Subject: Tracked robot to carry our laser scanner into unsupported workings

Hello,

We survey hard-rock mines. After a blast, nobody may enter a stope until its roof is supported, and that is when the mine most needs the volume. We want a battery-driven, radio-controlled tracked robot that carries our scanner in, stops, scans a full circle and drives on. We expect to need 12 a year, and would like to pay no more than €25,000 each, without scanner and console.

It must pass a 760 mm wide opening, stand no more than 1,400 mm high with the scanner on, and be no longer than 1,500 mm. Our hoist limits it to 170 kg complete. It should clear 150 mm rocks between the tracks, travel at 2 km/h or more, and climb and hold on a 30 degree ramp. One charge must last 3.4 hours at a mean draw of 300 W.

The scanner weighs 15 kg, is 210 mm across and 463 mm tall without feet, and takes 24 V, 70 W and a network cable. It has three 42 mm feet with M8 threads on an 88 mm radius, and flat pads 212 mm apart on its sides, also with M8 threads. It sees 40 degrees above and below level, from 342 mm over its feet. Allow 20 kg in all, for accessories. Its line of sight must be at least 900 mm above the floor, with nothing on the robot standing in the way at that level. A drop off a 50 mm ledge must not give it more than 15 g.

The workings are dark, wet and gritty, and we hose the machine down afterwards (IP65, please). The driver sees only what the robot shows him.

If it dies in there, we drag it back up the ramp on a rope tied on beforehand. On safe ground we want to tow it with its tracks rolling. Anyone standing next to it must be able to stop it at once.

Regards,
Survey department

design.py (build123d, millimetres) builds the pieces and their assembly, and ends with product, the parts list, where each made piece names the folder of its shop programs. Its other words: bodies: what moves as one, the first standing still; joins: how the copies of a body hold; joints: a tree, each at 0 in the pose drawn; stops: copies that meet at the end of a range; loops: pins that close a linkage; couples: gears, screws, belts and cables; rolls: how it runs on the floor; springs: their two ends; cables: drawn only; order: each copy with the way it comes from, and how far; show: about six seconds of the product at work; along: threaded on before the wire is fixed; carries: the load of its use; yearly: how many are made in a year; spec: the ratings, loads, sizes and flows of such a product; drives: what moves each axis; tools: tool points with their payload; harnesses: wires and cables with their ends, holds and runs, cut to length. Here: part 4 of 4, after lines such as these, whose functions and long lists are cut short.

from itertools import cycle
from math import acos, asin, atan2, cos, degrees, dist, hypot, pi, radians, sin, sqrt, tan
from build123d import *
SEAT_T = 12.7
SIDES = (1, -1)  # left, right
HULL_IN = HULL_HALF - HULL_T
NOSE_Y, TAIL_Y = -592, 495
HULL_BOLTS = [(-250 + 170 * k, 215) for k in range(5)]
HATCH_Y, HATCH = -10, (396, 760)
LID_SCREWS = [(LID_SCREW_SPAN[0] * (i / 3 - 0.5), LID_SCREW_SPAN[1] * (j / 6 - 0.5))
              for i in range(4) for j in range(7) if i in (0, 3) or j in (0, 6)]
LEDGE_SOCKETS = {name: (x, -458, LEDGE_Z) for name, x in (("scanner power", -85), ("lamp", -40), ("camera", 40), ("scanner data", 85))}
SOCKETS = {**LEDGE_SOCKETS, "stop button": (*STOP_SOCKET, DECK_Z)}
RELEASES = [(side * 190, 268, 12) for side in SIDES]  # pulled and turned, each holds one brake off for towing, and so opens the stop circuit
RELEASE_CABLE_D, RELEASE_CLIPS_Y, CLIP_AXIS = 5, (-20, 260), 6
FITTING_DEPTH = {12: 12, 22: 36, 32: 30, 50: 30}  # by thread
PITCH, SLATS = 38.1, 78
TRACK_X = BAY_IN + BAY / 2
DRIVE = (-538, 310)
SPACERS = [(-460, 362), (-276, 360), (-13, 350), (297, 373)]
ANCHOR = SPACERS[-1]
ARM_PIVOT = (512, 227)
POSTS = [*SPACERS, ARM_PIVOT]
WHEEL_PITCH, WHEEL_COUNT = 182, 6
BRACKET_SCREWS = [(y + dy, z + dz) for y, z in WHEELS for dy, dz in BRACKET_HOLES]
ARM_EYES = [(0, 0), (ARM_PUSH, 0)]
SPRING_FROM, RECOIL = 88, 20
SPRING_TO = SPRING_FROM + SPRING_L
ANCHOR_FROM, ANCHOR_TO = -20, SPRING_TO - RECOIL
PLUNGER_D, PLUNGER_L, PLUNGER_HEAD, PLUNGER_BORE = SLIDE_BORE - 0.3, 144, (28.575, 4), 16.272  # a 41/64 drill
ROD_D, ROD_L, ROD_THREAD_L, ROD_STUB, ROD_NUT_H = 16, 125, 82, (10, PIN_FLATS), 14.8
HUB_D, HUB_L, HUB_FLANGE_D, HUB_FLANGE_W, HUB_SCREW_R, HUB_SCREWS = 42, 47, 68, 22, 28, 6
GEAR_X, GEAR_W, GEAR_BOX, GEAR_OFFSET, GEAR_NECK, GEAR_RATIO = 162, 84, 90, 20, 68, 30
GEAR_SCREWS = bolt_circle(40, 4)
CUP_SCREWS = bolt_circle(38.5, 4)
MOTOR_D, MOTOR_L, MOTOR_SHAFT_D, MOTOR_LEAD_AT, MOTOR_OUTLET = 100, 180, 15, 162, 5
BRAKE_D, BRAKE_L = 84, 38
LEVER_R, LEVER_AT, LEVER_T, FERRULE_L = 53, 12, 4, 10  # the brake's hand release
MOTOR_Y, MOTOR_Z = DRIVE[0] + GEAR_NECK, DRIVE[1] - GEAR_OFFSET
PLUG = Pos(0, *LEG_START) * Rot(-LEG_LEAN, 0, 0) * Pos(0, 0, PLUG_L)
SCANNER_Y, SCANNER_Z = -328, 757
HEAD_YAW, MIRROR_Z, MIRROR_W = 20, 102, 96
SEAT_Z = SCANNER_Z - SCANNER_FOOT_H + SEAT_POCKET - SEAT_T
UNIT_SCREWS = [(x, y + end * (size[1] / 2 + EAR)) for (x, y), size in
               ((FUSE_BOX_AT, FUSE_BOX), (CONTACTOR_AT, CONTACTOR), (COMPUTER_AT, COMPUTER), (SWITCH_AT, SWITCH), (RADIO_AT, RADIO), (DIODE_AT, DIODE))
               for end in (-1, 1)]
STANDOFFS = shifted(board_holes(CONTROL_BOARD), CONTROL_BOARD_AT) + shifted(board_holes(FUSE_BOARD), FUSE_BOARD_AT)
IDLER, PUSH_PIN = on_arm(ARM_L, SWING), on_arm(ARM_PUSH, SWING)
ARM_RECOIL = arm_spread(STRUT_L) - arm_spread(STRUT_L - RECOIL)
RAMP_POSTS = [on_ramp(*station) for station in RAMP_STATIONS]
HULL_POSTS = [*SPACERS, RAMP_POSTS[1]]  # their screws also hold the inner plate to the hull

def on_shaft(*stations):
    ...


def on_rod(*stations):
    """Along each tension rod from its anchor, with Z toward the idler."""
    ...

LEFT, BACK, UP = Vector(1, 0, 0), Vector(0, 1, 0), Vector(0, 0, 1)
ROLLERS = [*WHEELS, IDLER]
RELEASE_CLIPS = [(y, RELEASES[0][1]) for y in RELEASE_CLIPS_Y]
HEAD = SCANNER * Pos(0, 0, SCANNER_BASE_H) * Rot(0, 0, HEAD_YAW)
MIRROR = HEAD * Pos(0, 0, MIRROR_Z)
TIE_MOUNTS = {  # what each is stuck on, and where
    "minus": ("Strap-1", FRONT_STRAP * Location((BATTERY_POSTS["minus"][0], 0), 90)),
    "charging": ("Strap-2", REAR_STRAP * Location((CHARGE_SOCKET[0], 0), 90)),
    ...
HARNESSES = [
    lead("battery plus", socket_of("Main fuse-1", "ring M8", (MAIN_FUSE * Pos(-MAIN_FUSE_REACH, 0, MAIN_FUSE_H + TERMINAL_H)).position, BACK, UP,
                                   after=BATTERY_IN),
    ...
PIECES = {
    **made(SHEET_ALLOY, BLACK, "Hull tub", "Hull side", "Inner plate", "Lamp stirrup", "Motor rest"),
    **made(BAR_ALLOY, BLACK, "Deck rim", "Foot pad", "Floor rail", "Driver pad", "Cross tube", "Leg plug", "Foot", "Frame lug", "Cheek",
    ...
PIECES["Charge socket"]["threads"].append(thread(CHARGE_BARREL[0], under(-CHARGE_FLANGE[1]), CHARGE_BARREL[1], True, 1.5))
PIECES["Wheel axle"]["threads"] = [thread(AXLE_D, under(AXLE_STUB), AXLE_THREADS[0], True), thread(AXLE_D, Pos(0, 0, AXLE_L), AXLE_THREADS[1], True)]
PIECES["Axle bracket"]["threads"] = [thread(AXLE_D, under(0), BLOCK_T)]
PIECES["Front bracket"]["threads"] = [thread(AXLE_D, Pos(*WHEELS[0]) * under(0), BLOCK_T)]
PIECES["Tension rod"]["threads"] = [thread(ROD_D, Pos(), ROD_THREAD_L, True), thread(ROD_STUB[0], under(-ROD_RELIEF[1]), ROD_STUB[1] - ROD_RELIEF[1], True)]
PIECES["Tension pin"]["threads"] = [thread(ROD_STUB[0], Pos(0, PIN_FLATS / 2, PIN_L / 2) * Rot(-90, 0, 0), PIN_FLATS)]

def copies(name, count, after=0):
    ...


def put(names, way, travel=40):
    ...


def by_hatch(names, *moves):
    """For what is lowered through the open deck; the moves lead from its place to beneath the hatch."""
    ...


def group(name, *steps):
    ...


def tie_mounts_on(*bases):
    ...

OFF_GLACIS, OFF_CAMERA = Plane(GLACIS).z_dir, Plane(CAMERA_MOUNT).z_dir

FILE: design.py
class Track:
    """The copies, joints and assembly steps of the track on one side."""

    def __init__(self, index, name):
        self.index, self.name, self.side = index, name, SIDES[index]
        self.out = LEFT * self.side
        self.sprocket, self.rotor = f"{name} sprocket", f"{name} rotor"
        self.arms, self.anchor, self.recoil = f"{name} tension arms", f"{name} anchor", f"{name} recoil"
        self.plate, self.gearbox = f"{name.title()} plate-1", f"{name.title()} gearbox-1"
        self.rollers = [f"{name} wheel {k + 1}" for k in range(WHEEL_COUNT)] + [f"{name} idler"]
        self.wheels = self.all("Road wheel", len(ROLLERS))
        *self.top_spacers, self.anchor_spacer, low, high = self.all("Spacer", len(SPACERS + RAMP_POSTS))
        self.ramp_spacers = [low, high]
        self.idler_shims = [f"Axle shim-{2 * len(ROLLERS) + index + 1}", self.all("Axle shim", len(ROLLERS))[-1]]

    def all(self, piece, count):
        return copies(piece, count, self.index * count)

    def one(self, piece):
        return f"{piece}-{self.index + 1}"

    def rings(self, which, k):
        return copies(f"Wheel bearing {which}", 2, 2 * (self.index * len(ROLLERS) + k))

    def bushes(self, k):
        return copies("Arm bush", len(ARM_EYES), len(ARM_EYES) * (2 * self.index + k))

    def bodies(self):
        on_the_shaft = [*map(self.one, ("Drive shaft", "Sprocket hub", "Shaft ring", "End washer", "Shaft bolt", "Gearbox output")),
                        *self.all("Key", 2), *self.all("Sprocket", 2), *self.all("Shaft bearing inner", 2), *self.all("Sprocket screw", 2 * HUB_SCREWS)]
        on_the_arms = [*self.all("Tension arm", 2), *self.bushes(0), *self.bushes(1), *self.all("Arm screw", 2), self.one("Idler axle"), *self.idler_shims,
                       self.all("Bearing sleeve", len(ROLLERS))[-1], *self.rings("inner", WHEEL_COUNT)]
        on_the_plunger = [*map(self.one, ("Spring plunger", "Cage pin", "Spring seat", "Tension rod", "Tension nut", "Jam nut", "Tension pin"))]
        return {self.sprocket: on_the_shaft, self.rotor: [self.one("Motor rotor")],
                self.arms: on_the_arms, self.anchor: [self.one("Tension anchor"), self.one("Recoil spring")], self.recoil: on_the_plunger,
                **{name: [self.wheels[k], *self.rings("outer", k)] for k, name in enumerate(self.rollers)}}

    def joints(self):
        hinges = [(name, (self.side * TRACK_X, *place), LEFT) for name, place in zip([self.sprocket, *self.rollers], [DRIVE, *ROLLERS])]
        hinges.append((self.rotor, (self.side * GEAR_X, MOTOR_Y, MOTOR_Z), BACK))
        hinges += [(name, (self.side * TRACK_X, *place), LEFT) for name, place in ((self.arms, ARM_PIVOT), (self.anchor, ANCHOR))]
        joints = {name: {"name": name, "type": "hinge", "on": "hull", "moves": name, "at": at, "axis": tuple(axis)} for name, at, axis in hinges}
        joints[self.arms]["range"] = [0, ARM_RECOIL]
        strut = Plane(on_rod(ANCHOR_TO)[self.index])
        idler = {**joints.pop(self.rollers[-1]), "on": self.arms}
        recoil = {"name": self.recoil, "type": "slide", "on": self.anchor, "moves": self.recoil, "at": tuple(strut.origin), "axis": tuple(-strut.z_dir),
                  "range": [0, RECOIL]}
        return [*joints.values(), idler, recoil]

    def loop(self):
        return {"between": [self.recoil, self.arms], "at": (self.side * TRACK_X, *PUSH_PIN), "axis": tuple(LEFT)}

    def stops(self):
        return [{"joint": self.recoil, "at": at, "between": [self.one(piece), self.one("Tension anchor")]} for at, piece in ((0, "Cage pin"), (RECOIL, "Spring seat"))]

    def couples(self):
        gearing = {"follows": self.rotor, "drive": self.sprocket, "ratio": self.side * GEAR_RATIO,
                   "between": [self.one("Motor rotor"), self.one("Gearbox output")], "unit": True}
        return [gearing, *[{"follows": name, "drive": self.sprocket, "between": [copy, disc], "belt": self.one("Chain")}
                           for name, copy, disc in zip(self.rollers, self.wheels, cycle(self.all("Sprocket", 2)))]]

    def joins(self):
        seats = zip([*self.all("Shaft bearing outer", 2), self.one("Shaft seal")], map(self.one, ("Inner housing", "Outer housing", "Inner housing")))
        return [*[[copy, self.one("Chain"), "weld"] for copy in self.all("Cleat", SLATS)],  # TIG
                *[[copy, self.one("Hull side"), "glue"] for copy in self.all("Cable clip", len(RELEASE_CLIPS))],
                *[[copy, seat, "press"] for copy, seat in seats], [self.one("Cage pin"), self.one("Spring plunger"), "press"],
                *[[copy, seat, "press"] for k, seat in enumerate(self.all("Tension arm", 2)) for copy in self.bushes(k)],
                *[[copy, seat, "press"] for k, seat in enumerate(self.wheels) for copy in self.rings("outer", k)]]

    def drive(self):
        # 1.6 N m at the motor x 30 x 0.75; the driver's 60 A limit gives twice that. 100 rpm is 2.7 km/h.
        # With the payload, a 30 degree climb asks 32 N m a side, and turning on the spot 34.
        return {"joint": self.sprocket, "by": [self.one("Motor stator"), self.one("Motor rotor")], "rated": 35, "peak": 70, "speed": 600, "brake": True}

    def spring(self):
        ends = [[body, tuple(on_rod(station)[self.index].position)] for body, station in ((self.anchor, SPRING_FROM), (self.recoil, SPRING_TO))]
        return {"copy": self.one("Recoil spring"), "from": ends[0], "to": ends[1]}

    def release_cables(self):
        """The Bowden cable from the brake's abutment to its handle, and its bare wire on to the release lever."""
        def at_brake(station):
            return self.side * (GEAR_X + LEVER_R), MOTOR_Y + MOTOR_L + station, MOTOR_Z

        x, z, size = RELEASES[self.index]
        conduit = [at_brake(BRAKE_L + FERRULE_L), *[(self.side * (HULL_IN - CLIP_AXIS), *place) for place in RELEASE_CLIPS], (x, TAIL_Y - FITTING_DEPTH[size], z)]
        return [{"d": d, "finish": finish, "through": [["hull", point, tuple(BACK)] for point in points]} for d, finish, points in (
            (RELEASE_CABLE_D, "black plastic", conduit), (1.6, "stainless steel", [at_brake(LEVER_AT + LEVER_T), at_brake(BRAKE_L - LEVER_T)]))]

    def wheel_steps(self):
        """Each wheel gets its bearings; then the road wheels go on their axles, and the idler between its arms."""
        out, steps = self.out, []
        sleeves, shims = self.all("Bearing sleeve", len(ROLLERS)), self.all("Axle shim", len(ROLLERS))
        for k, name in enumerate(self.rollers):
            near, far = map(list, zip(self.rings("inner", k), self.rings("outer", k)))
            steps.append(group(name, self.wheels[k], put(near, -out), put(sleeves[k], out, 80), put(far, out)))
        ramp = [put(self.one("Front bracket"), out), put(self.one("Outer ramp guide"), -out, 100), put(self.ramp_spacers, -out, 100),
                put(self.one("Inner ramp guide"), -out)]
        brackets = [ramp, *[[put(copy, out)] for copy in self.all("Axle bracket", WHEEL_COUNT - 1)]]
        for name, axle_copy, shim_copy, bracket_steps in zip(self.rollers, self.all("Wheel axle", WHEEL_COUNT), shims, brackets):
            steps.append(group(f"{name} set", axle_copy, put(f"@{name}", out, 100), put(shim_copy, out), *bracket_steps))
        arms, screws = self.all("Tension arm", 2), self.all("Arm screw", 2)
        aft = Plane(on_rod(0)[0]).z_dir
        steps += [group(f"{self.name} {which} arm", arms[k], put(self.bushes(k), way)) for k, (which, way) in enumerate((("inner", out), ("outer", -out)))]
        # A press holds the plunger down on the spring while the cage pin is driven in
        steps.append(group(
            f"{self.name} tensioner", self.one("Tension anchor"),
            *[put(self.one(piece), aft, PLUNGER_L + 10) for piece in ("Recoil spring", "Spring seat", "Spring plunger")],
            put(self.one("Cage pin"), out, 60), put(self.anchor_spacer, out, 100),
            *[put(self.one(piece), aft, ROD_L) for piece in ("Tension rod", "Tension nut", "Jam nut", "Tension pin")],
            put(f"@{self.name} inner arm", -out), put([self.one("Arm pivot"), self.one("Idler axle")], out), put(screws[0], -out),
            put(self.idler_shims[0], out, 100), put(f"@{self.rollers[-1]}", out, 100),
            put(self.idler_shims[1], out), put(f"@{self.name} outer arm", out), put(screws[1], out)))
        return steps

    def from_inside(self, places, *pieces):
        """Steps for what goes into the hull's side from within, by way of the middle of the hatch."""
        return [by_hatch([copy], -self.out * 150, BACK * (HATCH_Y - y)) for piece in pieces for copy, (y, _) in zip(self.all(piece, len(places)), places)]

    def frame_steps(self):
        out, bearing = self.out, [self.all(f"Shaft bearing {which}", 2)[0] for which in ("inner", "outer")]
        guides, keys, sprockets = self.all("Chain guide", 2), self.all("Key", 2), self.all("Sprocket", 2)
        screws = self.all("Sprocket screw", 2 * HUB_SCREWS)
        into_loop = [(f"@{name} set", UP * 25 + BACK * (12 if k < WHEEL_COUNT / 2 else -20)) for k, name in enumerate(self.rollers[:-1])]
        gearmotor = [self.gearbox, *map(self.one, ("Gearbox output", "Motor stator", "Motor rotor", "Brake", "Release switch", "Encoder"))]
        return [
            put(self.one("Inner plate"), out), *self.from_inside(HULL_BOLTS, "Hull screw seal", "Hull screw"), put(self.all("Hull nut", len(HULL_BOLTS)), out),
            *self.wheel_steps(),
            group(f"{self.name} track", self.one("Chain"), put(self.all("Cleat", SLATS), out, 100),
                  *[{"put": [name], "path": [tuple(lift), tuple(out * 130)]} for name, lift in [(f"@{self.name} tensioner", (UP + BACK) * -20), *into_loop]]),
            put(guides[0], out), put(self.top_spacers, out), put(f"@{self.name} track", out, 130),
            *self.from_inside(HULL_POSTS, "Post screw seal", "Inner post screw"), put([self.one("Pivot screw"), self.one("Ramp screw")], -out, 25),
            put(self.all("Axle washer", WHEEL_COUNT), -out), put(self.all("Axle nut", WHEEL_COUNT), -out),
            group(f"{self.name} cartridge", self.one("Inner housing"), put(bearing, -out), put(self.one("Shaft seal"), out),
                  put(self.one("Housing O-ring"), -out), put(self.one("Drive shaft"), out, 160), put(keys, Plane(on_shaft(0)[0]).x_dir)),
            by_hatch(gearmotor, BACK * 45, (UP - out) * 12, -out * 88, BACK * 185), by_hatch(self.all("Cable clip", len(RELEASE_CLIPS)), -out * 70),
            put(f"@{self.name} cartridge", out, 240), *[put(self.all(piece, len(GEAR_SCREWS)), out, 120) for piece in ("Gearbox screw seal", "Gearbox screw")],
            group(f"{self.name} twin sprocket", self.one("Sprocket hub"), put(sprockets[0], -out), put(screws[:HUB_SCREWS], -out),
                  put(sprockets[1], out), put(screws[HUB_SCREWS:], out)),
            put(f"@{self.name} twin sprocket", out, 120), put(self.one("Shaft ring"), out), put(guides[1], out),
        ]

    def closing_steps(self):
        """Ring, housing and plate are stacked on the bench and screwed finger-tight; the screws are tightened once the plate is on, with the track slack."""
        out, bearing = self.out, [self.all(f"Shaft bearing {which}", 2)[1] for which in ("inner", "outer")]
        return [
            group(f"{self.name} outer plate", self.one("Clamp ring"), put(self.one("Outer housing"), out), put(bearing, out),
                  put(self.plate, out), put(self.all("Housing screw", len(CUP_SCREWS)), out)),
            put(f"@{self.name} outer plate", out), put([*self.all("Outer post screw", len(POSTS)), *self.all("Bracket screw", len(BRACKET_SCREWS))], out),
            put(self.one("End washer"), out), put(self.one("Shaft bolt"), out),
        ]


TRACKS = [Track(0, "left"), Track(1, "right")]
STUCK_ON = [(f"Tie mount-{k}", base) for k, (base, _) in enumerate(TIE_MOUNTS.values(), 1)]
WALL_FITTINGS = ("Isolator", "Charge socket", "Rear camera", "Vent")

HULL_STEPS = [
    {"put": ["Hull tub-1"]},
    put(["Foot pad-1", "Foot pad-2", "Foot pad-5"], -OFF_GLACIS), put([*copies("Floor rail", 2), "Driver pad-1", "Tow bar-1"], UP, 240),
    by_hatch(copies("Motor rest", 2), UP * 30, BACK * 90),
    *[step for track in TRACKS for step in (
        group(f"{track.name} wall", track.one("Hull side"), put(track.one("Lacing bar"), -track.out)), put(f"@{track.name} wall", track.out))],
    group("deck", "Deck rim-1", put(["Foot pad-3", "Foot pad-4"], -UP)), put("@deck", UP),
    by_hatch(tie_mounts_on("Deck rim-1"), -UP * 10, -BACK * 80),
    put([*copies("Recovery eye", 2), *copies("Brake release", 2), *[f"{name}-1" for name in WALL_FITTINGS], "Charge cap-1"], BACK, 60),
    by_hatch([*[f"{name} nut-1" for name in WALL_FITTINGS], "Charge diode-1"], -BACK * 140),
    *[by_hatch([track.one("Release nut")], -BACK * 140, -track.out * 40) for track in TRACKS],
    put(copies("Deck socket", len(SOCKETS)) + copies("Coax bulkhead", 2), UP),
    by_hatch(copies("Socket nut", len(LEDGE_SOCKETS)), -UP * 30, BACK * 90),
    by_hatch([*copies("Bulkhead nut", 2), f"Socket nut-{len(SOCKETS)}"], -UP * 20, -BACK * 110),
]
ELECTRIC_STEPS = [
    put("Motor driver-1", UP, 240), put(copies("Driver screw", 4), UP), put(copies("Rubber mount", 4), UP),
    group("electronics", "Electronics tray-1", put(copies("Clinch nut", len(UNIT_SCREWS)) + copies("Standoff", len(STANDOFFS)), -UP),
          put(["Fuse box-1", "Contactor-1", "Precharge resistor-1", "Return diode-1"], UP),
          put(["Computer-1", "Ethernet switch-1", "Radio-1", "Control board-1", "Fuse board-1"], UP),
          put(copies("Unit screw", len(UNIT_SCREWS)) + copies("Board screw", len(STANDOFFS)), UP), put(tie_mounts_on("Computer-1"), UP)),
    put("@electronics", UP, 240), put("Cable bridge-1", UP, 240), put(copies("Bridge screw", 2) + copies("Tray screw", 2), UP),
    put("Battery tray-1", UP, 240), put(copies("Battery pad", 2), UP, 240), put("Battery-1", UP, 240),
    put(copies("Strap", 2), UP, 240), put(copies("Strap screw", 4) + tie_mounts_on("Strap-1", "Strap-2"), UP),
    put("Charge fuse-1", UP), put("Main fuse-1", UP, 80), put("Terminal bolt-1", UP, 80),
]
FRAME_STEPS = [
    group("frame", "Cross tube-2", put("Frame lug-1", LEFT, 90), put("Frame lug-2", -LEFT, 90), put("Cross tube-3", LEFT, 300),
          put("Hoop-1", LEFT), put(["Cross tube-1", "Cross tube-4"], -LEFT), put("Hoop-2", -LEFT),
          put(copies("Leg plug", 2), -Plane(PLUG).z_dir), put(copies("Foot", 4), -UP), put("Camera saddle-1", OFF_CAMERA), put("Aerial shelf-1", UP)),
    put("@frame", UP, 160), put(copies("Front foot bolt", 4), OFF_GLACIS), put(copies("Rear foot bolt", 4), UP),
    put(copies("Aerial", 2), UP), put(copies("Aerial nut", 2), -UP), put(["Stop box-1", "Stop button-1"], -UP), put(copies("Stop box screw", 2), UP),
    put("Lamp stirrup-1", OFF_GLACIS), put(copies("Stirrup bolt", 2), OFF_GLACIS),
    put(["Floodlight-1", "Floodlight lens-1"], -BACK, 80), put("Lamp screw-1", LEFT, 20), put("Lamp screw-2", -LEFT, 20),
    group("camera", "Camera-1", put("Camera hood-1", OFF_CAMERA), put(copies("Hood screw", 2), OFF_CAMERA)),
    put("@camera", OFF_CAMERA), put(copies("Camera screw", 2), -OFF_CAMERA),
    group("scanner", "Scanner seat-1",
          put(["Scanner base-1", "Scanner head-1", "Scanner mirror-1", *copies("Scanner window", 2)], UP), put(copies("Scanner foot screw", 3), -UP),
          put("Cheek-1", LEFT), put([*copies("Seat screw", 2), *copies("Scanner side screw", 3)], LEFT),
          put("Cheek-2", -LEFT), put([*copies("Seat screw", 2, 2), *copies("Scanner side screw", 3, 3)], -LEFT)),
    *[put(track.all(piece, 2), way, 30) for track in TRACKS for piece, way in (("Shock mount", track.out), ("Cheek nut", -track.out))],
    put("@scanner", -BACK, 450), *[put(track.all("Cheek bolt", 2), track.out) for track in TRACKS],
    put("Cheek tie-1", BACK, 60), *[put(track.one("Tie screw"), track.out) for track in TRACKS],
]
LID_STEPS = [
    put("Lid gasket-1", UP), put(copies("Lid stop", len(LID_SCREWS)), UP), {"put": ["Lid-1"], "path": [tuple(UP * 60), tuple(LEFT * 600)]},
    put(copies("Lid screw seal", len(LID_SCREWS)), UP), put(copies("Lid screw", len(LID_SCREWS)), UP),
]

TIG_WELDS = [
    *[("Hull tub-1", copy) for copy in (*copies("Hull side", 2), "Deck rim-1", *copies("Floor rail", 2), "Driver pad-1")],
    *[("Hull tub-1", copy) for copy in ("Foot pad-1", "Foot pad-2", "Foot pad-5", *copies("Motor rest", 2))],
    *[("Tow bar-1", copy) for copy in ("Hull tub-1", *copies("Hull side", 2))],
    *[("Deck rim-1", copy) for copy in (*copies("Hull side", 2), "Foot pad-3", "Foot pad-4")],
    *zip(copies("Hull side", 2), copies("Lacing bar", 2)),
    *[(copy, tube) for copy in copies("Hoop", 2) for tube in copies("Cross tube", 4)],
    *[(copy, tube) for copy in copies("Frame lug", 2) for tube in copies("Cross tube", 2, 1)],
    *zip(copies("Hoop", 2), copies("Leg plug", 2)), *zip(copies("Leg plug", 2) + copies("Hoop", 2), copies("Foot", 4)),
    ("Camera saddle-1", "Cross tube-1"), ("Aerial shelf-1", "Cross tube-4"),
]

product = {
    "name": "Tracked mine survey robot",
    "yearly": 12,
    "pieces": PIECES,
    "bodies": {"hull": ["Hull tub-1"], **TRACKS[0].bodies(), **TRACKS[1].bodies(),
               "scanner head": ["Scanner head-1", *copies("Scanner window", 2)], "scanner mirror": ["Scanner mirror-1"]},
    "joins": [
        *[[a, b, "weld"] for a, b in TIG_WELDS],
        *[join for track in TRACKS for join in track.joins()],
        # Self-clinching parts: the sheet flows into an undercut that is not drawn
        *[[copy, "Electronics tray-1", "press"] for copy in copies("Clinch nut", len(UNIT_SCREWS)) + copies("Standoff", len(STANDOFFS))],
        *[[copy, "Battery tray-1", "glue"] for copy in copies("Battery pad", 2)],
        *[[copy, base, "glue"] for copy, base in STUCK_ON],
        *[[copy, "Deck rim-1", "glue"] for copy in ("Lid gasket-1", *copies("Lid stop", len(LID_SCREWS)))],
        ["Charge fuse-1", "Strap-2", "glue"], ["Charge diode-1", "Hull tub-1", "glue"],
    ],
    "joints": [
        *[joint for track in TRACKS for joint in track.joints()],
        {"name": "scanner head", "type": "hinge", "on": "hull", "moves": "scanner head", "at": tuple(HEAD.position), "axis": tuple(UP),
         "range": [-180 - HEAD_YAW, 180 - HEAD_YAW]},
        {"name": "scanner mirror", "type": "hinge", "on": "scanner head", "moves": "scanner mirror", "at": tuple(MIRROR.position),
         "axis": tuple(Plane(MIRROR).x_dir)},
    ],
    "loops": [track.loop() for track in TRACKS],
    "stops": [stop for track in TRACKS for stop in track.stops()],
    "couples": [couple for track in TRACKS for couple in track.couples()],
    "springs": [track.spring() for track in TRACKS],
    "cables": [cable for track in TRACKS for cable in track.release_cables()],
    "drives": [
        *[track.drive() for track in TRACKS],
        {"joint": "scanner head", "by": ["Scanner base-1", "Scanner head-1"], "rated": 2, "peak": 4, "speed": 15},
        {"joint": "scanner mirror", "by": ["Scanner head-1", "Scanner mirror-1"], "rated": 0.1, "peak": 0.2, "speed": 2400},
    ],
    "rolls": {"along": tuple(-BACK), "wheels": [[track.rollers[2], track.wheels[2]] for track in TRACKS], "driven_by": TRACKS[0].rollers[2]},
    "tools": [{"on": "Scanner seat-1", "at": (0, SCANNER_Y, SEAT_Z + SEAT_T), "payload_kg": 20}],
    "carries": [{"on": ["Scanner seat-1"], "newtons": 200}],
    "harnesses": HARNESSES,
    "order": [*HULL_STEPS, *[step for track in TRACKS for step in track.frame_steps() + track.closing_steps()], *ELECTRIC_STEPS, *FRAME_STEPS, *LID_STEPS],
    "show": [
        {"light": True, "seconds": 0.5},
        {"move": {track.sprocket: 540 for track in TRACKS}, "seconds": 2},
        {"move": {"scanner head": -180 - HEAD_YAW, "scanner mirror": 720}, "seconds": 1.5},
        {"move": {"scanner head": 180 - HEAD_YAW, "scanner mirror": 2880}, "seconds": 3, "steady": True},
    ],
    "spec": {"grams": 130000, "volts": 25.6, "watts": 300, "run_hours": 3.4,
             "loads": [{"joint": TRACKS[0].sprocket, "newton_metres": 70}, {"on": "Recovery eye-1", "newtons": 2300, "way": tuple(BACK)},
                       {"on": "Scanner seat-1", "newtons": 1100, "way": tuple(-UP)}]},  # the sprung scanner, off a step of 50 mm
}
